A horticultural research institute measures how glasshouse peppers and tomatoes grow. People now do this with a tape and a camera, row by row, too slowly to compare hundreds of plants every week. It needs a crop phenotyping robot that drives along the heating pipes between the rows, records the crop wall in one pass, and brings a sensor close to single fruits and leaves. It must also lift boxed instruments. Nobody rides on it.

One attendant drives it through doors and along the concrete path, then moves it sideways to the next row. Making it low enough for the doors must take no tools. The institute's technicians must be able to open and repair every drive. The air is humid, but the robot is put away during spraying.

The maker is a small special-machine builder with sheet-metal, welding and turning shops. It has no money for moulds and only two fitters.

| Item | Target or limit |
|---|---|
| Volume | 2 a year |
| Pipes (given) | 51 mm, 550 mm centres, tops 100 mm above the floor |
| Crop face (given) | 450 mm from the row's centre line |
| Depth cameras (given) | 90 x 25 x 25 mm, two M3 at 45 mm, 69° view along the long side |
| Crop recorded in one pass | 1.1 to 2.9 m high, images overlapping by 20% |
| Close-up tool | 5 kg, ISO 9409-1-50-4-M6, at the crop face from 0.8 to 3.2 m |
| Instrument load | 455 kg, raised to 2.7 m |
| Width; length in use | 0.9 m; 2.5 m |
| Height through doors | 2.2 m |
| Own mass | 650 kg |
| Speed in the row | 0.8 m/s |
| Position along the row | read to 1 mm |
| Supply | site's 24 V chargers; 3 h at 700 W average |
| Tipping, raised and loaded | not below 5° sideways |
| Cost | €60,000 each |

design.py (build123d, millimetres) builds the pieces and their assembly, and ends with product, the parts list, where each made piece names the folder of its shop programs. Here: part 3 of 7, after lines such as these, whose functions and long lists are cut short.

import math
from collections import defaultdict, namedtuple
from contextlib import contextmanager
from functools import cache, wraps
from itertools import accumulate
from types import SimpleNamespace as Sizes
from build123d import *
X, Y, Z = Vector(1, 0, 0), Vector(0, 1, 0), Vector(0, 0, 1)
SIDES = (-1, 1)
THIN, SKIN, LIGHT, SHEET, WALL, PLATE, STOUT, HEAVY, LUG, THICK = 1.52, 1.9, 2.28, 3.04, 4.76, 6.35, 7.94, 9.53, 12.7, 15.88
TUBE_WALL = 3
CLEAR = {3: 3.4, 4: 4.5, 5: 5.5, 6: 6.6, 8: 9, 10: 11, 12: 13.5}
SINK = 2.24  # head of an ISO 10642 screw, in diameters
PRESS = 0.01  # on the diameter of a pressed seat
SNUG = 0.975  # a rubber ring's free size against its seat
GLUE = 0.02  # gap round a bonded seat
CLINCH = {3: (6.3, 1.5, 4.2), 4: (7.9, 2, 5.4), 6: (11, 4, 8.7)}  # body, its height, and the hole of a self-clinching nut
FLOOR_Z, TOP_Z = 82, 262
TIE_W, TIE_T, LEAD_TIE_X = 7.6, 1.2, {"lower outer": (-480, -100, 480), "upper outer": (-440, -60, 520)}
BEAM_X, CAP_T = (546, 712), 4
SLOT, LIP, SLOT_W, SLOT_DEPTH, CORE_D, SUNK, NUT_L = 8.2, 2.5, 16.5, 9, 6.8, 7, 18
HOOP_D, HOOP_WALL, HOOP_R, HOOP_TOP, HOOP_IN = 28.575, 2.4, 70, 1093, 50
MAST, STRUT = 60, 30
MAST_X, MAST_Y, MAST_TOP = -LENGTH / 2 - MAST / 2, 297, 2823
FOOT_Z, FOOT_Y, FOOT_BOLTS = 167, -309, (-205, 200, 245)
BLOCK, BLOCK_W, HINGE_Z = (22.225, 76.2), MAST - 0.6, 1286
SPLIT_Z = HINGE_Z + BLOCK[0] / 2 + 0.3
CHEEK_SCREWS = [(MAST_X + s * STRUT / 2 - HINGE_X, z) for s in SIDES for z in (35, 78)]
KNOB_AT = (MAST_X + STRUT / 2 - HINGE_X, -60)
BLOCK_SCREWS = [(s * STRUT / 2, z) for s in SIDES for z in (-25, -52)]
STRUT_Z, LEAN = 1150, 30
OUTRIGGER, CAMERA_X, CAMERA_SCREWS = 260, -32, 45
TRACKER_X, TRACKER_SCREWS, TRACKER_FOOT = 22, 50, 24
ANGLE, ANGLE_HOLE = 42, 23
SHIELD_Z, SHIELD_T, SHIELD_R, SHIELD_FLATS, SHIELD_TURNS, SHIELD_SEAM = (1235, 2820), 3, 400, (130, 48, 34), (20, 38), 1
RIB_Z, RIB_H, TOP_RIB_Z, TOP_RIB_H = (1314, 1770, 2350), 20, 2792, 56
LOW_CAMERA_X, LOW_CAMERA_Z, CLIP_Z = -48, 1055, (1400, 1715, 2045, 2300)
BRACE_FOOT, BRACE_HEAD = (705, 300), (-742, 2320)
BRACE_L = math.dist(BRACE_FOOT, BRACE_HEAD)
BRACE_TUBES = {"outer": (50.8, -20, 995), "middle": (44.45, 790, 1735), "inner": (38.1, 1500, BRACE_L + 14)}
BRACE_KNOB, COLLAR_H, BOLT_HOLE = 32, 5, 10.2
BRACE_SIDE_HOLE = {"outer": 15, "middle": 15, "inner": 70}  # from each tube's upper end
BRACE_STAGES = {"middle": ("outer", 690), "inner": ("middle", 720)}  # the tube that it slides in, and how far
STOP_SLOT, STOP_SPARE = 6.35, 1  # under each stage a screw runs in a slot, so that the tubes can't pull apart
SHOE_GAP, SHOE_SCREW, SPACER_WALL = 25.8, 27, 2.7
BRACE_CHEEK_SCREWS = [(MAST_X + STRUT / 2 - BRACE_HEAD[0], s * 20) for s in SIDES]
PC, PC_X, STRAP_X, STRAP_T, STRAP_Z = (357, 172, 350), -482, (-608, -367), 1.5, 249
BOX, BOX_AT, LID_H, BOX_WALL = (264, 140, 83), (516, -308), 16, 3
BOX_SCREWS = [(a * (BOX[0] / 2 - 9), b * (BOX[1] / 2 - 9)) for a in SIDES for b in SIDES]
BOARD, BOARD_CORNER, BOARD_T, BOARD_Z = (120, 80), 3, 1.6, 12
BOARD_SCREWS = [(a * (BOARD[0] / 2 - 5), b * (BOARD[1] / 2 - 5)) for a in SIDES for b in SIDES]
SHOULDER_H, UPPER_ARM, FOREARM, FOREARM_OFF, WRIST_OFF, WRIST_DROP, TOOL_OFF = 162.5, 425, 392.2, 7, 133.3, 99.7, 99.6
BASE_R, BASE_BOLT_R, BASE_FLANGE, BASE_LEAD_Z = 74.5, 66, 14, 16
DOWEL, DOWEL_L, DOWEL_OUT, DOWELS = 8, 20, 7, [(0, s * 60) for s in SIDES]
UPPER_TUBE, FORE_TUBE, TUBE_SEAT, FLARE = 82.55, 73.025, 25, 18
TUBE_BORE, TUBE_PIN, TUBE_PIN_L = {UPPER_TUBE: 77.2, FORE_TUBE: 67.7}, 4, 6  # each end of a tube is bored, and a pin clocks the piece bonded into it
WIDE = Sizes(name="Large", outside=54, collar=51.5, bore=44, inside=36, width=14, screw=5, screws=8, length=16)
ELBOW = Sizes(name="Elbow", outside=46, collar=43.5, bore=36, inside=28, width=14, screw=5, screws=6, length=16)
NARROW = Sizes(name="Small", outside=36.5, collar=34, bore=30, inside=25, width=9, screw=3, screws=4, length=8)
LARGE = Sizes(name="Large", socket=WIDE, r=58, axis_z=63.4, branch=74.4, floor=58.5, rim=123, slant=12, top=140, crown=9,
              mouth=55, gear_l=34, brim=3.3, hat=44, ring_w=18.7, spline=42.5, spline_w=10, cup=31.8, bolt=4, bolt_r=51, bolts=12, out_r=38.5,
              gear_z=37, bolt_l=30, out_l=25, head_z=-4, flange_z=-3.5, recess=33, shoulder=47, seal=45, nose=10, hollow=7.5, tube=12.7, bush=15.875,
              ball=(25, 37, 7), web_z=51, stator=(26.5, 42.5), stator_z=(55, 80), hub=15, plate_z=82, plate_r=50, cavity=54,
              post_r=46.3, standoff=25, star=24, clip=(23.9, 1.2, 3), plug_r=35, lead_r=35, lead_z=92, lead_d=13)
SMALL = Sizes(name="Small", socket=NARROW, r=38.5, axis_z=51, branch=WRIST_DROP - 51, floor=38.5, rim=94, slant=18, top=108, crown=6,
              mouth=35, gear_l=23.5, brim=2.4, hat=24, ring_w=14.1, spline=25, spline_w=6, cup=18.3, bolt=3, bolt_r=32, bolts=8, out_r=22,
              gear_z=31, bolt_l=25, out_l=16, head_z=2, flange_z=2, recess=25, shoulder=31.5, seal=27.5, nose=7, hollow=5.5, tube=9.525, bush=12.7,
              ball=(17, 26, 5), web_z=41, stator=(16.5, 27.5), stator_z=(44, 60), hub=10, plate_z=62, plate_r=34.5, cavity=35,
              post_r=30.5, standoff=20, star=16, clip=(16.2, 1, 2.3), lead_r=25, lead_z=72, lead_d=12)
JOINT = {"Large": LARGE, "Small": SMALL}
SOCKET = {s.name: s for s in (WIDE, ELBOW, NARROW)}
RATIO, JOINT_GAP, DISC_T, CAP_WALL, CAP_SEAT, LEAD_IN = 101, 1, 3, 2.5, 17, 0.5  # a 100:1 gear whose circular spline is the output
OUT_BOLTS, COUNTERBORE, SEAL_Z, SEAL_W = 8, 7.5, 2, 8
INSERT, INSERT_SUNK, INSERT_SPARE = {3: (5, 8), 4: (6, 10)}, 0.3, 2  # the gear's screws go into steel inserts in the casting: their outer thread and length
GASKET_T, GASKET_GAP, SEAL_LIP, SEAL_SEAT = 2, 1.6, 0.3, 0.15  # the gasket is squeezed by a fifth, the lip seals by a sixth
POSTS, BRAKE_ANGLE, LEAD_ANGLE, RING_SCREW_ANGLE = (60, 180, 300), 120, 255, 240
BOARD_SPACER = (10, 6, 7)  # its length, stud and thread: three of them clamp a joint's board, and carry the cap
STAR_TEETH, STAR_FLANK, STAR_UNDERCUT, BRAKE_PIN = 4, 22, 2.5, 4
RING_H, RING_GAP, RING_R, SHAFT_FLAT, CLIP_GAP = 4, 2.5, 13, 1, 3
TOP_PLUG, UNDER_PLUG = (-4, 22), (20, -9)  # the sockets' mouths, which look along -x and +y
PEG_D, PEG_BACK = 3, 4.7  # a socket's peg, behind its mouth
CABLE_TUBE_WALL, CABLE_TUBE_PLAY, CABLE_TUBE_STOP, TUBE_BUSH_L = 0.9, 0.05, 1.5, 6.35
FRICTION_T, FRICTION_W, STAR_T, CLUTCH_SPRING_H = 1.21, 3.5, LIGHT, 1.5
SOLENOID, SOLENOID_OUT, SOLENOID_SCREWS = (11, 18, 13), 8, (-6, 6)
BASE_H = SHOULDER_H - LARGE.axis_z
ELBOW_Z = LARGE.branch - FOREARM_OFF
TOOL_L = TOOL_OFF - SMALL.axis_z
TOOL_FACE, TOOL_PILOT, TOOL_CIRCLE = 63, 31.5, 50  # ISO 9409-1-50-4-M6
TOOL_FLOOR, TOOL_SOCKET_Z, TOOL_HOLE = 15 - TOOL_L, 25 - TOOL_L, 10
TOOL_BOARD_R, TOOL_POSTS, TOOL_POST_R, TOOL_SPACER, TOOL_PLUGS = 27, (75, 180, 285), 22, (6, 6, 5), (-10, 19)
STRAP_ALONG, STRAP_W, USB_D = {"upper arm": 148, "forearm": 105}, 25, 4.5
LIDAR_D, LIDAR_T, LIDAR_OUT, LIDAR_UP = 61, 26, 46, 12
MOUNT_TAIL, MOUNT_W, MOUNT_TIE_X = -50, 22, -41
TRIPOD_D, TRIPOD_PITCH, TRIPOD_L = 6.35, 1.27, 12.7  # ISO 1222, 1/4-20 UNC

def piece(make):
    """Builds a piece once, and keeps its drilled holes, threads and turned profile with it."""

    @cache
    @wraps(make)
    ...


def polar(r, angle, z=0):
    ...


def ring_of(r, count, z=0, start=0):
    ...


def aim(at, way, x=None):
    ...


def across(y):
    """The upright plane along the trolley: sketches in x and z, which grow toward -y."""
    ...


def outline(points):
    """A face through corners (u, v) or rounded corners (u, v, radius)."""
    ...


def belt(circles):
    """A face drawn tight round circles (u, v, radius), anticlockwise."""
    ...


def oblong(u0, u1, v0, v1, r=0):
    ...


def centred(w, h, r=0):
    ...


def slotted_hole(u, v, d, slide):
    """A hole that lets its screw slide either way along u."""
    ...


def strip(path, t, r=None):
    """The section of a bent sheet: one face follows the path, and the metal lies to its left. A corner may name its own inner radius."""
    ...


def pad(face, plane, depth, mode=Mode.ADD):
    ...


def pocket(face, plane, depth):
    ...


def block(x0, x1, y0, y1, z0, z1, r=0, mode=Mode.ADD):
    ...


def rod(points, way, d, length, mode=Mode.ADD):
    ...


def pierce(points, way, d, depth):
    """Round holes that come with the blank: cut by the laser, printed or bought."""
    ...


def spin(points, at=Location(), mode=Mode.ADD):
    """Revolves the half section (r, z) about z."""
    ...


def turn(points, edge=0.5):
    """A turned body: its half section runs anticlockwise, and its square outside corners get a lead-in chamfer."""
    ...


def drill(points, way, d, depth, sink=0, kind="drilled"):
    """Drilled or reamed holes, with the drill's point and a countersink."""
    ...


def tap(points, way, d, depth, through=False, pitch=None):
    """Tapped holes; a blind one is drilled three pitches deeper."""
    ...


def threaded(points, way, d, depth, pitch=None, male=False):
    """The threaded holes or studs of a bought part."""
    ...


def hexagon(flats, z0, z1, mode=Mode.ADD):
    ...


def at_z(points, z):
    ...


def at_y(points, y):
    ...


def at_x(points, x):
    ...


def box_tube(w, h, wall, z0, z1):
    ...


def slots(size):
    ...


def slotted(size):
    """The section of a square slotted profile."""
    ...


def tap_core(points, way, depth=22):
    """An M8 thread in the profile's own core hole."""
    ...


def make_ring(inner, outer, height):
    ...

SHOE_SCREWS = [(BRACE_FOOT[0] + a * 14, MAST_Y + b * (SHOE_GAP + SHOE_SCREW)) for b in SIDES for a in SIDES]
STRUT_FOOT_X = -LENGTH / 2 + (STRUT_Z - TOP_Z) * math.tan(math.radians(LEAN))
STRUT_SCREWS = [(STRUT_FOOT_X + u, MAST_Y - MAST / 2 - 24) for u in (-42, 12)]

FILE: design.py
@piece
def make_controller_lid():
    (length, width, _), t = BOX, BOX_WALL
    with BuildPart() as part:
        pad(centred(length, width, 8), Plane.XY, LID_H)
        fillet(part.edges().group_by(Axis.Z)[-1], 3)
        pocket(centred(length - 2 * t, width - 2 * t, 5), Plane.XY, LID_H - t)
        rod(at_z(BOX_SCREWS, 0), Z, 14, LID_H - 1)
        pierce(at_z(BOX_SCREWS, 0), Z, 4, LID_H)
        pierce(at_z(BOX_SCREWS, 6), Z, 8, LID_H)
    return part.part


@piece
def make_controller_board():
    with BuildPart() as part:
        pad(centred(*BOARD, BOARD_CORNER), Plane.XY, BOARD_T)
        pierce(at_z(BOARD_SCREWS, 0), Z, 3.2, BOARD_T)
    return part.part


# ---------------------------------------------------------------- mast

MAST_BOLTS = [(u, v) for u in slots(MAST) for v in slots(MAST)]
FOOT_L = MAST_Y + MAST / 2 - FOOT_Y - CAP_T
FOOT_TOP = FOOT_Z + MAST / 2
SIN, COS, TAN = (f(math.radians(LEAN)) for f in (math.sin, math.cos, math.tan))
# Gussets are drawn from where the brace's middle meets the face it stands on; u runs away from the mast.
HEAD_ON_MAST, HEAD_ON_STRUT = [(-STRUT / 2, v) for v in (10, -22.5, -55)], [(d * SIN, -d * COS) for d in (35, 68)]
FOOT_ON_BEAM, FOOT_ON_STRUT = [(-45, -STRUT / 2), (8, -STRUT / 2)], [(-d * SIN, d * COS) for d in (32, 65)]


@piece
def make_foot_beam():
    """z runs from the mast's end across the trolley."""
    end = MAST_Y + MAST / 2
    with BuildPart() as part:
        pad(slotted(MAST), Plane.XY, FOOT_L)
        drill([(-MAST / 2, 0, end - y) for y in FOOT_BOLTS], X, CLEAR[8], MAST + 1)
        drill([(u, MAST / 2, MAST / 2 + v) for u, v in MAST_BOLTS], -Y, CLEAR[8], MAST + 1)
    return part.part


@piece
def make_foot_plate():  # it bridges the beam's slots under the mast bolts
    with BuildPart() as part:
        pad(centred(MAST, MAST, 3), Plane.XY, PLATE)
        pierce(at_z(MAST_BOLTS, 0), Z, CLEAR[8], PLATE)
    return part.part


@piece
def make_lower_mast():
    with BuildPart() as part:
        pad(slotted(MAST), Plane.XY, SPLIT_Z - FOOT_TOP)
        tap_core(at_z(MAST_BOLTS, 0), Z, 27)
    return part.part


@piece
def make_upper_mast():
    with BuildPart() as part:
        pad(slotted(MAST), Plane.XY, MAST_TOP - CAP_T - SPLIT_Z)
    return part.part


@piece
def make_strut(foot_z):
    """A short brace, mitred to stand on a level face and lean on the mast."""
    length = (STRUT_Z - foot_z) / COS
    with BuildPart() as part:
        pad(slotted(STRUT), Plane.XY.offset(-STRUT), length + 2 * STRUT)
        split(bisect_by=Plane((0, 0, 0), z_dir=(-SIN, 0, COS)), keep=Keep.TOP)
        split(bisect_by=Plane((0, 0, length), z_dir=(COS, 0, SIN)), keep=Keep.BOTTOM)
    return part.part


@piece
def make_head_gusset():
    with BuildPart() as part:
        pad(outline([(-28, -72, 3), (57, -72, 3), (-3, 32, 3), (-28, 32, 3)]), Plane.XY, SHEET)
        pierce(at_z(HEAD_ON_MAST + HEAD_ON_STRUT, 0), Z, CLEAR[6], SHEET)
    return part.part


@piece
def make_foot_gusset():
    with BuildPart() as part:
        pad(outline([(-58, -28, 3), (30, -28, 3), (-28, 74, 3), (-58, 74, 3)]), Plane.XY, SHEET)
        pierce(at_z(FOOT_ON_BEAM + FOOT_ON_STRUT, 0), Z, CLEAR[6], SHEET)
    return part.part


@piece
def make_strut_shoe():
    with BuildPart() as part:
        pad(strip([(-36, 0), (0, 0), (0, 22)], SHEET), Plane.YZ.offset(-58), 84)
        pad(outline([(-58, 22), (26, 22), (-28, 74, 3), (-58, 74, 3)]), Plane.XZ, SHEET)
        pierce(at_y(FOOT_ON_STRUT, 0), -Y, CLEAR[6], SHEET)
        pierce([(x - STRUT_FOOT_X, y - MAST_Y + MAST / 2, 0) for x, y in STRUT_SCREWS], Z, CLEAR[6], SHEET)
    return part.part


@piece
def make_hinge_block():
    (t, h), half = BLOCK, BLOCK_W / 2
    with BuildPart() as part:
        pad(oblong(-t / 2, t / 2, t / 2 - h, t / 2), across(half), 2 * half)
        drill([(0, half, 0)], -Y, BOLT_HOLE, MAST + 1)
        drill(at_x(BLOCK_SCREWS, t / 2), -X, CLEAR[6], t + 1)
    return part.part


@piece
def make_hinge_cheek():
    """Its open slot swings off the stem of the clamp knob."""
    radius, start = math.hypot(*KNOB_AT), math.degrees(math.atan2(KNOB_AT[1], KNOB_AT[0]))
    with BuildPart() as part:
        pad(outline([(-69, -82, 5), (-8, -82, 3), (-8, -35, 8), (16, -10, 8), (16, 12, 8), (-13, 95, 5), (-69, 95, 5)]), Plane.XZ, STOUT)
        with BuildSketch(Plane.XZ):
            with BuildLine():
                way = CenterArc((0, 0), radius, start, 30)
            SlotArc(way, 7.5)
        extrude(amount=STOUT, mode=Mode.SUBTRACT)
        pierce(at_y(CHEEK_SCREWS, 0), -Y, CLEAR[6], STOUT)
        pierce([(0, 0, 0)], -Y, BOLT_HOLE, STOUT)
    return part.part


@piece
def make_outrigger():
    with BuildPart() as part:
        pad(slotted(STRUT), Plane.XY, OUTRIGGER)
        tap_core([(0, 0, OUTRIGGER)], -Z)
    return part.part


@piece
def make_outrigger_tie():
    """It lies round the outrigger and a camera's lead, which runs on the -y side."""
    half = STRUT / 2
    inner = belt([(-half - USB_D / 2, -half / 2, USB_D / 2), *[(a * (half - 2), b * (half - 2), 2) for a, b in ((-1, -1), (1, -1), (1, 1), (-1, 1))]]).outer_wire()
    with BuildPart() as part:
        pad(Face(inner.offset_2d(TIE_T), [inner]), Plane.YZ.offset(-TIE_W / 2), TIE_W)
    return part.part


@piece
def make_angle_bracket():
    t, y = 4.5, STRUT / 2 - 1
    with BuildPart() as part:
        pad(outline([(0, 0), (ANGLE, 0), (ANGLE, t), (t, ANGLE), (0, ANGLE)]), across(y), 2 * y)
        block(t, ANGLE, 3 - y, y - 3, t, ANGLE, mode=Mode.SUBTRACT)
        pierce([(ANGLE_HOLE, 0, 0)], Z, CLEAR[6], t)
        pierce([(0, 0, ANGLE_HOLE)], X, CLEAR[6], t)
    return part.part


MOUNT_T = 7
CAMERA_HOLES = [(CAMERA_X, s * CAMERA_SCREWS / 2) for s in SIDES]
TRACKER_HOLES = [(0, s * TRACKER_SCREWS / 2) for s in SIDES]


@piece
def make_camera_bracket():
    """Its origin is the middle of the outrigger's tip."""
    half = STRUT / 2
    with BuildPart() as part:
        block(-8, 0, -half, half, -half, half)
        pad(outline([(4, -14), (4, 14), (-20, 32, 4), (-44, 32, 6), (-44, -32, 6), (-20, -32, 4)]), across(-half), MOUNT_T)
        pierce([(0, 0, 0)], -X, CLEAR[8], 8)
        pierce(at_y(CAMERA_HOLES, -half), -Y, CLEAR[3], MOUNT_T)
    return part.part


@piece
def make_station_bracket():
    """The low camera's station, on the mast's outer face; this camera lies level."""
    half, tip = MAST / 2, LOW_CAMERA_X - 40
    with BuildPart() as part:
        block(-MOUNT_T, 0, -half, half, -20, 20)
        pad(outline([(0, -20), (0, 20), (tip, 15, 6), (tip, -15, 6)]), across(-half), MOUNT_T)
        pierce([(0, y, 0) for y in slots(MAST)], -X, CLEAR[6], MOUNT_T)
        pierce([(LOW_CAMERA_X + s * CAMERA_SCREWS / 2, -half, 0) for s in SIDES], -Y, CLEAR[3], MOUNT_T)
    return part.part


@piece
def make_tracker_plate():
    with BuildPart() as part:
        pad(outline([(-12, -34, 4), (12, -34, 4), (TRACKER_FOOT + 10, -12, 4), (TRACKER_FOOT + 10, 12, 4), (12, 34, 4), (-12, 34, 4)]), Plane.XZ, MOUNT_T)
        pierce(at_y(TRACKER_HOLES, 0), -Y, CLEAR[3], MOUNT_T)
        pierce([(TRACKER_FOOT, 0, 0)], -Y, CLEAR[6], MOUNT_T)
    return part.part


@piece
def make_camera(length, width, depth, screws):
    """An upright camera with its back on y = 0, looking toward -y."""
    with BuildPart() as part:
        pad(centred(width, length, width / 2 - 1), Plane.XZ, depth)
        pocket(centred(width - 6, length - 6, width / 2 - 4), across(2 - depth), 2)
        threaded([(0, 0, s * screws / 2) for s in SIDES], -Y, 3, 5)
    return part.part


@piece
def make_camera_face(length, width, depth, lenses):
    with BuildPart() as part:
        pad(centred(width - 6, length - 6, width / 2 - 4), across(2 - depth), 2)
        pierce([(0, -depth, z) for z in lenses], Y, 9, 1)
    return part.part


def action_camera(at):
    with Locations(at):
        Box(62, 34, 46)
    rod([at + Vector(14, -17, 6)], -Y, 22, 6)
    rod([at + Vector(-16, 0, 23)], Z, 12, 3)


@piece
def make_gooseneck_camera():
    """An action camera on a jointed neck, whose jaws grip the top outrigger."""
    half = STRUT / 2
    with BuildPart() as part:
        pad(oblong(-half - 26, half - 3, -half - 12, half + 12, 6), Plane.YZ.offset(-17), 34)
        pocket(oblong(-half, half, -half, half), Plane.YZ.offset(-17), 34)
        neck = [Vector(0, -30, 30) + Vector(-2.2 * k * (k + 1) / 2, 0, 19 * k) for k in range(8)]
        for a, b in zip(neck, neck[1:]):
            spin([(0, -5), (8, -5), (11, 6), (8, 16), (6, 21), (0, 21)], aim(a, b - a))
        action_camera(neck[-1] + Vector(0, 0, 20))
    return part.part


@piece
def make_clip_camera():
    """An action camera whose jaws grip the hoop's leg."""
    with BuildPart() as part:
        block(-22, 24, -44, 20, 0, 9, 5)
        pierce([(0, 0, 0)], Z, HOOP_D, 9)
        block(-HOOP_D / 2, HOOP_D / 2, 0, 21, 0, 9, mode=Mode.SUBTRACT)
        block(-20, 14, -44, -28, 9, 40, 4)
        action_camera(Vector(30, -50, -4))
    return part.part

@piece
def make_cable_clip():
    """A saddle that twists into the mast's slot and grips its lips."""
    with BuildPart() as part:
        pad(oblong(-11, 11, -24, 0, 5), Plane.XY.offset(-7), 14)
        pocket(oblong(-8, 8, -21, -4, 3), Plane.XY.offset(-7), 14)
        block(-SLOT / 2, SLOT / 2, 0, LIP + 2, -5, 5)
    return part.part


# The shield's inner face runs from the mast's back corner through two rolled bends; its two panels meet on the flat between them.
SHIELD_WAYS = [polar(1, 180 + sum(SHIELD_TURNS[:k])) for k in range(3)]
REACH = [SHIELD_R * math.tan(math.radians(angle / 2)) for angle in SHIELD_TURNS]
INNER_BEND = SHIELD_WAYS[0] * (SHIELD_FLATS[0] + REACH[0])
SEAM = INNER_BEND + SHIELD_WAYS[1] * (REACH[0] + SHIELD_FLATS[1] / 2)
OUTER_BEND = SEAM + SHIELD_WAYS[1] * (SHIELD_FLATS[1] / 2 + REACH[1])
SHIELD_TIP = OUTER_BEND + SHIELD_WAYS[2] * (REACH[1] + SHIELD_FLATS[2])
PANELS = {"inner": (-X * 6, INNER_BEND, SEAM - SHIELD_WAYS[1] * SHIELD_SEAM), "outer": (SEAM + SHIELD_WAYS[1] * SHIELD_SEAM, OUTER_BEND, SHIELD_TIP)}
SHIELD_SCREWS = {which: [(at + SHIELD_WAYS[k] * along, SHIELD_WAYS[k].cross(Z)) for at, k, along in places]
                 for which, places in (("inner", ((Vector(), 0, 40), (SEAM, 1, -12))), ("outer", ((SEAM, 1, 12), (SHIELD_TIP, 2, -14))))}


@piece
def make_shield_panel(which):
    """Its slots let the plastic grow in the sun."""
    with BuildPart() as part:
        pad(strip([(p.X, p.Y) for p in PANELS[which][::-1]], SHIELD_T, SHIELD_R), Plane.XY, SHIELD_Z[1] - SHIELD_Z[0])
        for at, way in SHIELD_SCREWS[which]:
            for z in (*RIB_Z, TOP_RIB_Z):
                pocket(slotted_hole(z - SHIELD_Z[0], 0, CLEAR[4], 1.5), Plane(at, Z, way), SHIELD_T)
    return part.part


@piece
def make_shield_rib(height):
    path = [(0, 2 - MAST), (0, 0), *[(p.X, p.Y, SHIELD_R - WALL) for p in (INNER_BEND, OUTER_BEND)], (SHIELD_TIP.X, SHIELD_TIP.Y)]
    with BuildPart() as part:
        pad(strip(path, WALL, 8), Plane.XY.offset(-height / 2), height)
        drill([(0, STRUT / 2 - MAST, 0)], -X, CLEAR[6], WALL + 0.5)
        for at, way in SHIELD_SCREWS["inner"] + SHIELD_SCREWS["outer"]:
            tap([at], -way, 4, WALL, True)
    return part.part


def stop_slot(which):
    """Where the stop screw stands in this tube's slot, drawn out and pushed home."""
    host, travel = BRACE_STAGES[which]
    at = BRACE_TUBES[host][2] - BRACE_KNOB
    return at - STOP_SPARE, at + travel


@piece
def make_brace_tube(which):
    """z runs up the brace from its foot pin; the knob is on the +x side."""
    size, low, high = BRACE_TUBES[which]
    with BuildPart() as part:
        box_tube(size, size, TUBE_WALL, low, high)
        drill([(0, size / 2, high - BRACE_SIDE_HOLE[which])], -Y, CLEAR[6], size + 1)
        if which != "middle":
            drill([(0, size / 2, 0 if which == "outer" else BRACE_L)], -Y, BOLT_HOLE, size + 1)
        if which != "inner":
            drill([(size / 2, 0, high - BRACE_KNOB)], -X, CLEAR[6], TUBE_WALL + 0.5)
            drill([(-size / 2, 0, high - BRACE_KNOB)], X, CLINCH[6][2], TUBE_WALL + 0.5)
        if which != "outer":
            pocket(belt([(0, z, STOP_SLOT / 2) for z in stop_slot(which)]), Plane.YZ.offset(-size / 2), TUBE_WALL)
    return part.part


@piece
def make_knob_pad():
    """TIG-welded to its tube in T4, which keeps 95 MPa beside the seam; the knob's 2.5 kN bends the wall there to 85. The pair is then aged, 8 h at 175 C."""
    with BuildPart() as part:
        pad(centred(28, 26, 3), Plane.XY, HEAVY)
        tap([(0, 0, HEAVY)], -Z, 6, HEAVY, True)
    return part.part


@piece
def make_brace_plug():
    size = BRACE_TUBES["inner"][0]
    bore = (size - 2 * TUBE_WALL) / SNUG
    with BuildPart() as part:
        pad(centred(size, size, 2 * TUBE_WALL), Plane.XY, 2.5)
        pad(centred(bore, bore, TUBE_WALL), Plane.XY, -8)
    return part.part


@piece
def make_brace_collar(size):
    with BuildPart() as part:
        pad(centred(size + 1, size + 1, 2 * TUBE_WALL), Plane.XY, COLLAR_H)
        pocket(centred(size - PLATE + 0.6, size - PLATE + 0.6, 5), Plane.XY, COLLAR_H)
    return part.part


@piece
def make_brace_cheek():
    with BuildPart() as part:
        (u, low), (_, high) = BRACE_CHEEK_SCREWS
        pad(belt([(0, 0, 16), (u, high, 12), (u, low, 12)]), Plane.XZ, WALL)
        pierce(at_y(BRACE_CHEEK_SCREWS, 0), -Y, CLEAR[6], WALL)
        pierce([(0, 0, 0)], -Y, BOLT_HOLE, WALL)
    return part.part


@piece
def make_brace_shoe():
    pin = BRACE_FOOT[1] - TOP_Z
    with BuildPart() as part:
        pad(strip([(0, pin), (0, 0), (SHOE_SCREW + 11, 0)], WALL), Plane.YZ.offset(-25), 50)
        pad(outline([(-25, pin), (25, pin), (25, pin + 18, 14), (-25, pin + 18, 14)]), across(WALL), WALL)
        pierce([(0, 0, pin)], Y, BOLT_HOLE, WALL)
        pierce([(x - BRACE_FOOT[0], SHOE_SCREW, 0) for x, _ in SHOE_SCREWS[:2]], Z, CLEAR[6], WALL)
    return part.part


# ---------------------------------------------------------------- arm: links
# A socket's frame has its end face on z = 0 and its collar below.

HEAD_SUNK = 0.4


def radial(s):
    """The directions of a socket's screws."""
    return [polar(1, 360 * (k + 0.5) / s.screws) for k in range(s.screws)]


def socket_holes(s, frame):
    plane = Plane(frame)
    for way in radial(s):
        at = plane.from_local_coords(way * (s.collar - HEAD_SUNK) - Z * (s.width / 2))
        drill([at], plane.origin - plane.from_local_coords(way), CLEAR[s.screw], s.collar - s.bore + 0.5, SINK * s.screw)


def spigot(s, inside):
    """The half section of the end that plugs into a socket, from its inside round to its shoulder."""
    return [(inside, 0.5 - s.width), (s.bore - 0.03, 0.5 - s.width), (s.bore - 0.03, 0)]


def spigot_holes(s, inside):
    for way in radial(s):
        tap([way * s.bore - Z * (s.width / 2)], -way, s.screw, s.bore - inside + 0.5, True)


def lead_in(r, frame):
    """The chamfer at the mouth of a bore, which looks along the frame's z."""
    spin([(0, -2 * LEAD_IN), (r - LEAD_IN, -2 * LEAD_IN), (r + LEAD_IN, 0), (0, 0)], frame, Mode.SUBTRACT)


def cut_socket(s, frame, depth):
    spin([(s.collar, -s.width), (s.outside + 6, -s.width), (s.outside + 6, 12), (0, 12), (0, -depth), (s.bore, -depth), (s.bore, -LEAD_IN), (s.bore + LEAD_IN, 0), (s.collar, 0)], frame, Mode.SUBTRACT)


def branch_frame(j, branch):
    return Pos(branch, 0, j.axis_z) * Rot(0, 90, 0)


def seam(j, lift=0):
    """The slanted plane between a housing and its cap."""
    slant = math.radians(j.slant)
    return Plane((0, 0, j.rim - j.r * math.tan(slant)), x_dir=(math.cos(slant), 0, math.sin(slant)), z_dir=(-math.sin(slant), 0, math.cos(slant))).offset(lift)


@cache
def housing_blank(size, branch):
    """The outside of a joint housing as cast, with its ends left long."""
    j = JOINT[size]
    with BuildPart() as part:
        spin([(0, -8), (j.r - 1, -8), (j.r - 1, JOINT_GAP), (j.r, 3), (j.r, j.rim + 10), (0, j.rim + 10)], Rot(0, 0, 180))
        rod([(0, 0, j.axis_z)], X, 2 * j.socket.outside, branch + 8)
        fillet([e for e in part.edges() if e.geom_type == GeomType.BSPLINE], 3)
    return part.part


def housing_bore(j):
    """Radius and height of each corner, from the output end to the cap."""
    seat, neck = (j.ball[1] - PRESS) / 2, j.ball[1] / 2 - 2
    return [(j.mouth, -10), (j.mouth, j.gear_z), (neck, j.gear_z), (neck, j.web_z - j.ball[2]), (seat, j.web_z - j.ball[2]), (seat, j.web_z),
            (j.stator[1] - 2.5, j.web_z), (j.stator[1] - 2.5, j.stator_z[0]), (j.stator[1], j.stator_z[0]), (j.stator[1], j.plate_z), (j.plate_r, j.plate_z),
            (j.plate_r, j.plate_z + DISC_T), (j.cavity, j.plate_z + DISC_T), (j.cavity, j.top)]


@piece
def make_housing(size, branch):
    j, blank = JOINT[size], housing_blank(size, branch)
    with BuildPart() as part:
        add(blank)
        split(bisect_by=Plane.XY.offset(JOINT_GAP), keep=Keep.TOP)
        split(bisect_by=seam(j), keep=Keep.BOTTOM)
        spin([(0, -10), *housing_bore(j), (0, j.top)], mode=Mode.SUBTRACT)
        for r, frame in ((j.mouth, aim((0, 0, JOINT_GAP), -Z)), (j.stator[1], Pos(0, 0, j.plate_z)), ((j.ball[1] - PRESS) / 2, Pos(0, 0, j.web_z))):
            lead_in(r, frame)
        cut_socket(j.socket, branch_frame(j, branch), branch - j.floor)
        socket_holes(j.socket, branch_frame(j, branch))
        tap(case_bolts(j, j.gear_z), Z, INSERT[j.bolt][0], INSERT[j.bolt][1] + INSERT_SPARE)  # for the inserts, on the gear's own bolt circle; a DIN 376 tap's thin shank clears the wall
        tap([polar(j.post_r, a, j.plate_z) for a in POSTS], -Z, 3, 6.5)
        drill([(j.floor, 0, j.lead_z)], -X, j.lead_d, j.floor - j.cavity + 1)  # the lead's way into the next link
    return part.part


@piece
def make_cap(size):
    j = JOINT[size]
    board = board_z(j)
    with BuildPart() as part:
        inner = j.r - CAP_WALL
        spin([(0, j.top - CAP_WALL), (inner, j.top - CAP_WALL, j.crown - CAP_WALL), (inner, j.axis_z), (j.r, j.axis_z), (j.r, j.top, j.crown), (0, j.top)])
        split(bisect_by=seam(j, GASKET_GAP), keep=Keep.TOP)
        posts = lambda z: [polar(j.post_r, a, z) for a in POSTS]
        rod(posts(board + BOARD_T + BOARD_SPACER[0]), Z, 6.6, CAP_SEAT - BOARD_SPACER[0])
        rod(posts(board + CAP_SEAT - 3), Z, 9, j.top - 1.6 - board - CAP_SEAT + 3)
        pierce(posts(board), Z, CLEAR[3], j.top)
        pierce(posts(board + CAP_SEAT), Z, 6.2, j.top)
    return part.part


@piece
def make_gasket(size):
    j = JOINT[size]
    long = 2 * j.r * (1 / math.cos(math.radians(j.slant)) - 1)
    with BuildPart() as part:
        pad(belt([(s * long / 2, 0, j.r - 0.6) for s in SIDES]), Plane.XY, GASKET_T)
        pocket(belt([(s * long / 2, 0, j.r - 3.6) for s in SIDES]), Plane.XY, GASKET_T)
    return part.part


def make_band(name):
    s = SOCKET[name]
    return make_ring(SNUG * s.collar, s.outside + 0.3, s.width - 0.4)


ELBOW_BRANCH = Pos(LARGE.branch, 0, -ELBOW_Z) * Rot(0, 90, 0)


@cache
def elbow_blank():
    r = WIDE.outside
    with BuildPart() as part:
        spin([(0, 8), (0, -ELBOW_Z - r), (r, -ELBOW_Z - r, r - 0.5), (r, 8)], Rot(0, 0, 180))
        rod([(0, 0, -ELBOW_Z)], X, 2 * ELBOW.outside, LARGE.branch + 8)
        fillet([e for e in part.edges() if e.geom_type == GeomType.BSPLINE], 4)
    return part.part


@cache
def elbow_core():
    """The room that the core leaves, with its two prints."""
    r, neck = WIDE.outside - 5.5, WIDE.bore - 2.5
    with BuildPart() as part:
        spin([(0, 35), (0, -ELBOW_Z - r), (r, -ELBOW_Z - r, r - 0.5), (r, -28), (neck, -18), (neck, 35)], Rot(0, 0, 180))
        rod([(0, 0, -ELBOW_Z)], X, 2 * ELBOW.bore - 5, LARGE.branch + 35)
    return part.part


ELBOW_SEATS = (24, 15)


@piece
def make_elbow():
    blank, core = elbow_blank(), elbow_core()
    with BuildPart() as part:
        add(blank)
        add(core, mode=Mode.SUBTRACT)
        for s, frame, depth in zip((WIDE, ELBOW), (Location(), ELBOW_BRANCH), ELBOW_SEATS):
            cut_socket(s, frame, depth)
            socket_holes(s, frame)
    return part.part


SCALLOP_D = 20


@piece
def make_base():
    s = WIDE
    with BuildPart() as part:
        turn([(52, 0), (BASE_R, 0), (BASE_R, 34, 12), (s.outside, 66, 20), (s.outside, BASE_H - s.width), (s.collar, BASE_H - s.width), (s.collar, BASE_H), (s.bore, BASE_H), (s.bore, 56), (52, 36)])
        for at in ring_of(BASE_BOLT_R, 4, 0, 45):
            pocket(belt([(k * at.X, k * at.Y, SCALLOP_D / 2) for k in (1, 1.5)]), Plane.XY.offset(BASE_FLANGE), BASE_H)
        drill(ring_of(BASE_BOLT_R, 4, BASE_FLANGE, 45), -Z, CLEAR[8], BASE_FLANGE + 1)  # four M8 on 132 mm
        drill(at_z(DOWELS, 0), Z, DOWEL + 0.1, DOWEL_OUT + 1.5)
        tap([(-BASE_R, 0, BASE_LEAD_Z)], X, 16, BASE_R - 50, True, 1.5)
        socket_holes(s, Pos(0, 0, BASE_H))
    return part.part


@piece
def make_arm_tube(tube, length):
    r, seat, inside = tube / 2, TUBE_BORE[tube] / 2, tube / 2 - TUBE_WALL
    end = [(seat + LEAD_IN, 0), (seat, LEAD_IN), (seat, TUBE_SEAT + 1), (inside, TUBE_SEAT + 1)]
    with BuildPart() as part:
        spin([(r, 0), (r, length), *[(u, length - z) for u, z in end], *end[::-1]])
        drill([(r, 0, z) for z in (TUBE_SEAT / 2, length - TUBE_SEAT / 2)], -X, TUBE_PIN + 0.03, TUBE_WALL + 2, kind="reamed")
    return part.part


@piece
def make_tube_end(name, tube):
    """It plugs into a socket, flares down to the link's tube, and is bonded and pinned in it."""
    s = SOCKET[name]
    seat, side = TUBE_BORE[tube] / 2 - 0.04, -1 if s is NARROW else 1
    length = FLARE if s.outside > tube / 2 else 3
    flare = [(s.outside, 4), (tube / 2, 10, 10)] if s.outside > tube / 2 else []
    bore = min(s.inside, round(seat - 3, 1))
    with BuildPart() as part:
        turn([*spigot(s, bore), (max(s.outside, tube / 2) if flare else tube / 2, 0), *flare, (tube / 2, length), (seat, length), (seat, length + TUBE_SEAT), (bore, length + TUBE_SEAT)])
        spigot_holes(s, bore)
        drill([(side * seat, 0, length + TUBE_SEAT / 2)], -side * X, TUBE_PIN - 2 * PRESS, seat - bore + 2, kind="reamed")
    return part.part


UPPER_TUBE_L = UPPER_ARM - 2 * (LARGE.branch + FLARE)
FORE_TUBE_L = FOREARM - LARGE.branch - FLARE - SMALL.branch - 3


def tool_posts(z):
    return [polar(TOOL_POST_R, a, z) for a in TOOL_POSTS]


@piece
def make_tool_flange():
    s, face = NARROW, -TOOL_L
    with BuildPart() as part:
        turn([(TOOL_HOLE / 2, face + 6), (TOOL_PILOT / 2, face + 6), (TOOL_PILOT / 2, face), (TOOL_FACE / 2, face), (TOOL_FACE / 2, face + 6.5), (37.5, face + 6.5), (37.5, -s.width),
              (s.collar, -s.width), (s.collar, 0), (s.bore, 0), (s.bore, TOOL_FLOOR), (TOOL_HOLE / 2, TOOL_FLOOR)])
        tap(tool_posts(TOOL_FLOOR), -Z, 3, 6.5)
        tap(ring_of(TOOL_CIRCLE / 2, 4, face, 45), Z, 6, 9)
        drill([(TOOL_CIRCLE / 2, 0, face)], Z, 6, 8, kind="reamed")
        tap([(37.5, 0, TOOL_SOCKET_Z)], -X, 8, 8.5, True, 1)
        socket_holes(s, Location())
    return part.part


@piece
def make_tool_socket():
    with BuildPart() as part:
        threaded([(0, 0, 0)], -Z, 8, 8, 1, male=True)
        hexagon(10, 0, 3)
        threaded([(0, 0, 3)], Z, 8, 6, 1, male=True)
    return part.part


@piece
def make_socket_cap():
    with BuildPart() as part:
        spin([(0, 0), (5.5, 0), (5.5, 8.5, 1), (0, 8.5)])
        threaded([(0, 0, 0)], Z, 8, 7, 1)
    return part.part


@piece
def make_flange_plug():
    with BuildPart() as part:
        spin([(0, -1.5), (7, -1.5, 1), (7, 0), (TOOL_HOLE / 2 / SNUG, 0), (TOOL_HOLE / 2 / SNUG, 8, 1), (0, 8)])
    return part.part


@piece
def make_tool_board():
    with BuildPart() as part:
        rod([(0, 0, 0)], Z, 2 * TOOL_BOARD_R, BOARD_T)
        pierce(tool_posts(0), Z, 3.2, BOARD_T)
    return part.part


@piece
def make_arm_strap(tube):
    """It lies round the tube and the camera's lead, which runs on the +x side."""
    inner = belt([(0, 0, tube / 2), (tube / 2 + USB_D / 2, 0, USB_D / 2)]).outer_wire()
    with BuildPart() as part:
        pad(Face(inner.offset_2d(STRAP_T), [inner]), Plane.XY, STRAP_W)
        pad(oblong(-6, 6, -2.5, STRAP_W + 2.5, 2), across(-tube / 2 - 0.5), 4)  # its buckle
    return part.part


@piece
def make_mount_tie():  # it holds the camera's lead behind the mount's tail, so that no pull reaches the plug
    inner = belt([(0, -MOUNT_T - USB_D / 2, USB_D / 2), *[(s * MOUNT_W / 2, z, 0) for s, z in ((1, -MOUNT_T), (1, 0), (-1, 0), (-1, -MOUNT_T))]]).outer_wire()
    with BuildPart() as part:
        pad(Face(inner.offset_2d(TIE_T), [inner]), Plane.YZ.offset(-TIE_W / 2), TIE_W)
    return part.part


@piece
def make_lidar_mount():
    """z runs out from the tool flange, and x up."""
    low = LIDAR_UP - LIDAR_D / 2 + 1.5
    with BuildPart() as part:
        rod([(0, 0, 0)], Z, TOOL_FACE, 8)
        rod([(0, 0, 0)], -Z, TOOL_PILOT - 0.4, 4)
        rod([(0, 0, 8)], Z, 22, LIDAR_OUT - 14)
        block(MOUNT_TAIL, 30, -MOUNT_W / 2, MOUNT_W / 2, LIDAR_OUT - MOUNT_T, LIDAR_OUT, 4)
        block(low - 6, low, -11, 11, LIDAR_OUT, LIDAR_OUT + LIDAR_T - 3)
        pierce(ring_of(TOOL_CIRCLE / 2, 4, 0, 45), Z, CLEAR[6], 8)
        pierce([(low, 0, LIDAR_OUT + LIDAR_T / 2)], -X, CLEAR[6], 6)
    return part.part


@piece
def make_lidar():
    r = LIDAR_D / 2
    with BuildPart() as part:
        spin([(0, 0), (r, 0, 3), (r, LIDAR_T, 2), (r - 3, LIDAR_T), (r - 3, LIDAR_T - 1.5), (0, LIDAR_T - 1.5)])
        block(-r - 1, 1.5 - r, -r, r, 0, LIDAR_T, mode=Mode.SUBTRACT)
        threaded([(1.5 - r, 0, LIDAR_T / 2)], X, TRIPOD_D, 8, TRIPOD_PITCH)
    return part.part


@piece
def make_tripod_screw():
    with BuildPart() as part:
        spin([(0, 0), (5.5, 0), (5.5, 0.5), (4.4, 2.2), (2.5, 3.4), (0, 3.4)])
        hexagon(3.97, 1.2, 3.4, Mode.SUBTRACT)
        threaded([(0, 0, 0)], -Z, TRIPOD_D, TRIPOD_L, TRIPOD_PITCH, male=True)
    return part.part


# ---------------------------------------------------------------- arm: the inside of a joint


def case_bolts(j, z):
    return ring_of(j.bolt_r, j.bolts, z, 180 / j.bolts)


def output_bolts(j, z):
    return ring_of(j.out_r, OUT_BOLTS, z)


def spline_z(j):
    """The gear's output face, and the other face of its circular spline."""
    return j.gear_z - j.gear_l, j.gear_z - j.gear_l + j.spline_w


def bearing_z(j):
    return j.gear_z - j.brim - j.ring_w, j.gear_z - j.brim


def hub_top(j):
    return j.plate_z + j.ball[2] + 1.8


def board_z(j):
    return j.plate_z + DISC_T + j.standoff


def board_r(j):
    return j.plate_r - 0.3


def board_hole(j):
    return math.ceil(j.tube + 1)


def clutch_z(j):
    """The brake's slip clutch: the undersides of its circlip, washer, star, washer, spring and second circlip."""
    return list(accumulate((hub_top(j) + 0.7, j.clip[1], FRICTION_T, STAR_T, FRICTION_T, CLUTCH_SPRING_H)))


def clip_grooves(j):
    """Radius, lower and upper flank of the two DIN 471 grooves."""
    (d, t, _), (low, *_, high) = j.clip, clutch_z(j)
    return [(d / 2, low, low + t + 0.1), (d / 2, high - 0.1, high + t)]


def solenoid_frame(j):
    return Rot(0, 0, BRAKE_ANGLE) * Pos(j.star + SOLENOID_OUT, 0, j.plate_z + DISC_T)


def solenoid_screws(j):
    return [(solenoid_frame(j) * Pos(0, y, -DISC_T)).position for y in SOLENOID_SCREWS]


@piece
def make_thread_insert(d):
    outer, length = INSERT[d]
    with BuildPart() as part:
        threaded([(0, 0, 0)], Z, outer, length, male=True)
        threaded([(0, 0, 0)], Z, d, length)
    return part.part


@piece
def make_output_flange(size):
    """Its rim centres it on the circular spline, and carries the lip seal."""
    j = JOINT[size]
    face, rim, way, stop = spline_z(j)[0], SEAL_Z + SEAL_W + 0.5, round(j.tube - 2 * CABLE_TUBE_WALL, 1) / 2, j.flange_z + CABLE_TUBE_STOP
    with BuildPart() as part:
        turn([(way, j.flange_z), (j.recess, j.flange_z), *spigot(j.socket, j.recess), (j.shoulder, 0), (j.shoulder, SEAL_Z - 0.5), (j.seal, SEAL_Z - 0.5), (j.seal, rim),
              (j.spline + 0.02, rim), (j.spline + 0.02, face), (j.tube / 2, face), (j.tube / 2, stop), (way, stop)])
        if j.out_r > j.recess:
            pierce(output_bolts(j, j.head_z), -Z, COUNTERBORE, j.socket.width)
        drill(output_bolts(j, face), -Z, CLEAR[j.bolt], face - j.head_z + 0.5)
        spigot_holes(j.socket, j.recess)
    return part.part


@piece
def make_bearing_outer(size):
    j = JOINT[size]
    low, high = bearing_z(j)
    with BuildPart() as part:
        spin([(j.spline, low), (j.mouth - 0.02, low), (j.mouth - 0.02, high), (j.spline, high)])
        pierce(case_bolts(j, low), Z, CLEAR[j.bolt], j.ring_w)
    return part.part


@piece
def make_bearing_inner(size):
    j = JOINT[size]
    low, high = spline_z(j)[1], bearing_z(j)[1] - 0.7
    with BuildPart() as part:
        spin([(j.cup + 0.5, low), (j.spline - 0.05, low), (j.spline - 0.05, high), (j.cup + 0.5, high)])
        threaded(output_bolts(j, low), Z, j.bolt, j.spline_w)
    return part.part


@piece
def make_circular_spline(size):
    j = JOINT[size]
    low, high = spline_z(j)
    with BuildPart() as part:
        spin([(j.cup + 0.1, low), (j.spline, low), (j.spline, high), (j.cup + 0.1, high)])
        pierce(output_bolts(j, low), Z, CLEAR[j.bolt], j.spline_w)
    return part.part


@piece
def make_flexspline(size):
    j = JOINT[size]
    low, brim, r, wall = spline_z(j)[0] + 0.5, bearing_z(j)[1], j.mouth - 0.02, 0.7
    with BuildPart() as part:
        spin([(j.cup - wall, low), (j.cup, low), (j.cup, brim), (r, brim), (r, j.gear_z), (j.hat, j.gear_z), (j.hat, brim + wall), (j.cup - wall, brim + wall)])
        pierce(case_bolts(j, brim), Z, CLEAR[j.bolt], j.brim)
    return part.part


def make_wave_generator(size):
    j = JOINT[size]
    return make_ring(j.nose, j.cup - 0.75, j.spline_w - 1)


@piece
def make_rotor_shaft(size):
    j = JOINT[size]
    nose, seat, hub, tail, bush = j.nose - GLUE, (j.ball[0] + PRESS) / 2, j.hub - 0.03, j.ball[0] / 2 - GLUE, (j.bush - 2 * PRESS) / 2
    (low, step), high = spline_z(j), board_z(j) - RING_GAP
    front, rear = j.web_z - j.ball[2], j.plate_z + j.ball[2]
    with BuildPart() as part:
        turn([(j.hollow, low + 1), (nose, low + 1), (nose, step), (seat - 0.3, step), (seat - 0.3, front - 1.5), (seat, front), (seat, j.web_z), (hub, j.web_z), (hub, j.plate_z), (seat, j.plate_z),
              (seat, rear), (tail, rear + 1), (tail, high), (bush, high), (bush, high - TUBE_BUSH_L), (j.hollow, high - TUBE_BUSH_L)], 0.4)
        for r, z0, z1 in clip_grooves(j):
            spin([(r, z0), (j.hub, z0), (j.hub, z1), (r, z1)], mode=Mode.SUBTRACT)
        block(j.ball[0] / 2 - SHAFT_FLAT, j.hub, -j.hub, j.hub, clutch_z(j)[0], high, mode=Mode.SUBTRACT)  # it drives the friction washers
    return part.part


@piece
def make_stator(size):
    j = JOINT[size]
    (inner, outer), (low, high) = j.stator, j.stator_z
    with BuildPart() as part:
        spin([(inner, low), (outer - 0.03, low), (outer - 0.03, high), (inner, high)])
        pierce(ring_of((inner + outer) / 2 - 1, 12, high, 15), -Z, (outer - inner) / 3, 2)
    return part.part


def make_rotor(size):
    j = JOINT[size]
    return make_ring(j.hub, j.stator[0] - 0.5, j.stator_z[1] - j.stator_z[0])


@piece
def make_rear_plate(size):
    j = JOINT[size]
    seat, z, top = (j.ball[1] - PRESS) / 2, j.plate_z, hub_top(j)
    with BuildPart() as part:
        turn([(seat, z), (j.plate_r - 0.03, z), (j.plate_r - 0.03, z + DISC_T), (seat + 3, z + DISC_T), (seat + 3, top), (seat - 2, top), (seat - 2, top - 1.5), (seat, top - 1.5)])
        drill([polar(j.post_r, a, z + DISC_T) for a in POSTS], -Z, CLEAR[3], DISC_T + 1)
        drill([polar(j.lead_r, LEAD_ANGLE, z + DISC_T)], -Z, 7, DISC_T + 1)
        drill(solenoid_screws(j), Z, CLEAR[3], DISC_T + 1, SINK * 3)
    return part.part


@piece
def make_brake_star(size):
    """It is free on the shaft, between two friction washers: caught at speed it slips, at 2 N m in a large joint and 0.35 in a small one.
    Its flanks are undercut by more than the pin's radius, so that a tooth bears square on the pin's side and can't push it out."""
    j = JOINT[size]
    root = j.ball[0] / 2 + 4
    flank = lambda r: STAR_FLANK - math.degrees(math.asin(STAR_UNDERCUT / r))
    with BuildPart() as part:
        rod([(0, 0, 0)], Z, 2 * root, STAR_T)
        for k in range(STAR_TEETH):
            pad(outline([tuple(polar(r, 360 * k / STAR_TEETH + s * flank(r)))[:2] for r, s in ((root, -1), (j.star, -1), (j.star, 1), (root, 1))]), Plane.XY, STAR_T)
        pierce([(0, 0, 0)], Z, j.ball[0] + 0.2, STAR_T)
    return part.part


@piece
def make_friction_washer(size):
    bore = JOINT[size].ball[0] / 2 + 0.1
    with BuildPart() as part:
        rod([(0, 0, 0)], Z, JOINT[size].ball[0] + 2 * FRICTION_W, FRICTION_T)
        with BuildSketch():
            Circle(bore)
            split(bisect_by=Plane.YZ.offset(bore - SHAFT_FLAT), keep=Keep.BOTTOM)
        extrude(amount=FRICTION_T, mode=Mode.SUBTRACT)
    return part.part


def make_clutch_spring(size):  # drawn as a plain ring of its fitted height
    r = JOINT[size].ball[0] / 2
    return make_ring(r + 0.3, r + FRICTION_W, CLUTCH_SPRING_H)


@piece
def make_circlip(size):  # its lugs are left out
    d, t, width = JOINT[size].clip
    with BuildPart() as part:
        spin([(d / 2, 0), (d / 2 + width, 0), (d / 2 + width, t), (d / 2, t)])
        block(0, d, -CLIP_GAP / 2, CLIP_GAP / 2, 0, t, mode=Mode.SUBTRACT)
    return part.part


@piece
def make_brake_solenoid(size):
    # Its sprung pin, which drops into the star without power, is drawn pulled back and as one with the case
    j, (depth, width, height) = JOINT[size], SOLENOID
    with BuildPart() as part:
        pad(centred(depth, width, 2), Plane.XY, height)
        rod([(0, 0, clutch_z(j)[2] + STAR_T / 2 - j.plate_z - DISC_T)], -X, BRAKE_PIN, SOLENOID_OUT - 0.5)
        threaded([(0, y, 0) for y in SOLENOID_SCREWS], Z, 3, 6.5)
    return part.part


def make_seal(size):
    j = JOINT[size]
    return make_ring(j.seal - SEAL_LIP, j.mouth + SEAL_SEAT, SEAL_W)


def make_tube_bush(size):
    j = JOINT[size]
    return make_ring(j.tube / 2, j.bush / 2, TUBE_BUSH_L)


def ring_z(j):
    return board_z(j) + BOARD_T + RING_GAP


@piece
def make_cable_tube(size):
    """It turns with the output, and a bush in the rotor shaft centres it under its encoder ring."""
    j = JOINT[size]
    low, high, d, bore = j.flange_z + CABLE_TUBE_STOP, ring_z(j) + RING_H, j.tube - CABLE_TUBE_PLAY, j.tube - 2 * CABLE_TUBE_WALL
    with BuildPart() as part:
        rod([(0, 0, low)], Z, d, high - low)
        pierce([(0, 0, low)], Z, bore, high - low)
        drill([(0, 0, high)], -Z, round(bore, 1) - 0.2, 1, bore + 0.8)  # it takes the edge off where the leads leave
        drill([(-j.tube / 2, 0, high - RING_H / 2)], X, 2.1, CABLE_TUBE_WALL + 0.5)
    return part.part


@piece
def make_output_ring(size):
    """Its set screw seats in a hole of the cable tube, and comes out so that the board under it can be changed."""
    bore = JOINT[size].tube / 2
    with BuildPart() as part:
        spin([(bore, 0), (RING_R, 0), (RING_R, RING_H), (bore, RING_H)])
        threaded([(-RING_R, 0, RING_H / 2)], X, 2.5, RING_R - bore + 0.5)
    return part.part


@piece
def make_standoff(length, stud=8, thread=10):
    with BuildPart() as part:
        hexagon(5.5, 0, length)
        threaded([(0, 0, 0)], -Z, 3, stud, male=True)
        threaded([(0, 0, length)], -Z, 3, thread)
    return part.part


@piece
def make_joint_board(size):
    j = JOINT[size]
    with BuildPart() as part:
        rod([(0, 0, 0)], Z, 2 * board_r(j), BOARD_T)
        pierce([(0, 0, 0)], Z, board_hole(j), BOARD_T)
        pierce([polar(j.post_r, a) for a in POSTS], Z, 3.2, BOARD_T)
        if j is SMALL:
            pierce([Vector(TOP_PLUG) + X * PEG_BACK, Vector(UNDER_PLUG) - Y * PEG_BACK], Z, PEG_D, BOARD_T)
    return part.part


# ---------------------------------------------------------------- the parts list

S235, S355, C45, ALLOY, BRONZE = "mild steel S235", "structural steel S355", "steel C45", "alloy steel 42CrMo4", "phosphor bronze"
ALU, ALU_SHEET, PROFILE, CASTING, NYLON = "aluminium 6061-T6", "aluminium 5052-H32", "aluminium 6063-T6", "aluminium A356", "PA12"
ALU_WELDED = "aluminium 6061-T4"
BLUE, ORANGE, GREY, SILVER, ZINC = "#1f3552 paint", "#d9581c paint", "#454c4f paint", "#b9bab6 paint", "zinc steel"
CABINET_GREY, ARM_GREY, CAP_BLUE, BARE = "#7f7f7c paint", "#707070 paint", "#86b4d2 plastic", "aluminium"
BLACK, PALE, SHIELD_GREY = "black plastic", "#aeb0b0 plastic", "#3c444a plastic"
LARGE_MOTOR = "frameless servo motor 85 x 25, 48 V, 0.14 N m/A, 1.6 N m rated, 2.4 N m peak"
SMALL_MOTOR = "frameless servo motor 55 x 16, 48 V, 0.14 N m/A, 0.25 N m rated, 0.6 N m peak"
GEARMOTOR = "geared DC motor 24 V 370 W, 200 rpm, 16 N m rated and 48 N m peak at its output, with holding brake and suppressor"
JACK_NAME = "double-acting hydraulic cylinder 32/16 x 80, 200 bar, both ports at the rod end, with end switches and pilot-operated check valves"
RAM_NAME = "single-acting hydraulic cylinder 63/40 x 700, 200 bar, with stroke sensor and hose-burst valve"
WHEEL_NAME = "polyurethane wheel 80 x 36 for 300 kg, on two sealed ball bearings 6003 with an axle sleeve 12 x 40"
LARGE_GEAR = "strain wave gear unit size 25, 100:1, with crossed roller bearing and hollow wave generator, 140 N m mean and 204 N m peak (SHG-25-100-2SO)"
SMALL_GEAR = "strain wave gear unit size 14, 100:1, with crossed roller bearing and hollow wave generator, 14 N m mean and 36 N m peak (SHG-14-100-2SO)"
PIECES = {}


def threads_of(solid):
    found = [h for h in solid.holes if h.pitch]
    return {"threads": [{"male": h.kind == "male", "d": h.d, "pitch": h.pitch, "from": h.at, "to": Vector(h.at) + Vector(h.way) * h.depth} for h in found]} if found else {}


def made(name, solid, material, finish):
    PIECES[name] = {"folder": name.lower().replace(" ", "_"), "material": material, "finish": finish, **threads_of(solid)}


def bought(name, solid, what, finish=None, grams=None, **words):
    PIECES[name] = {"bought": what, **({"finish": finish, **threads_of(solid)} if finish else {}), **({"grams": grams} if grams else {}), **words}
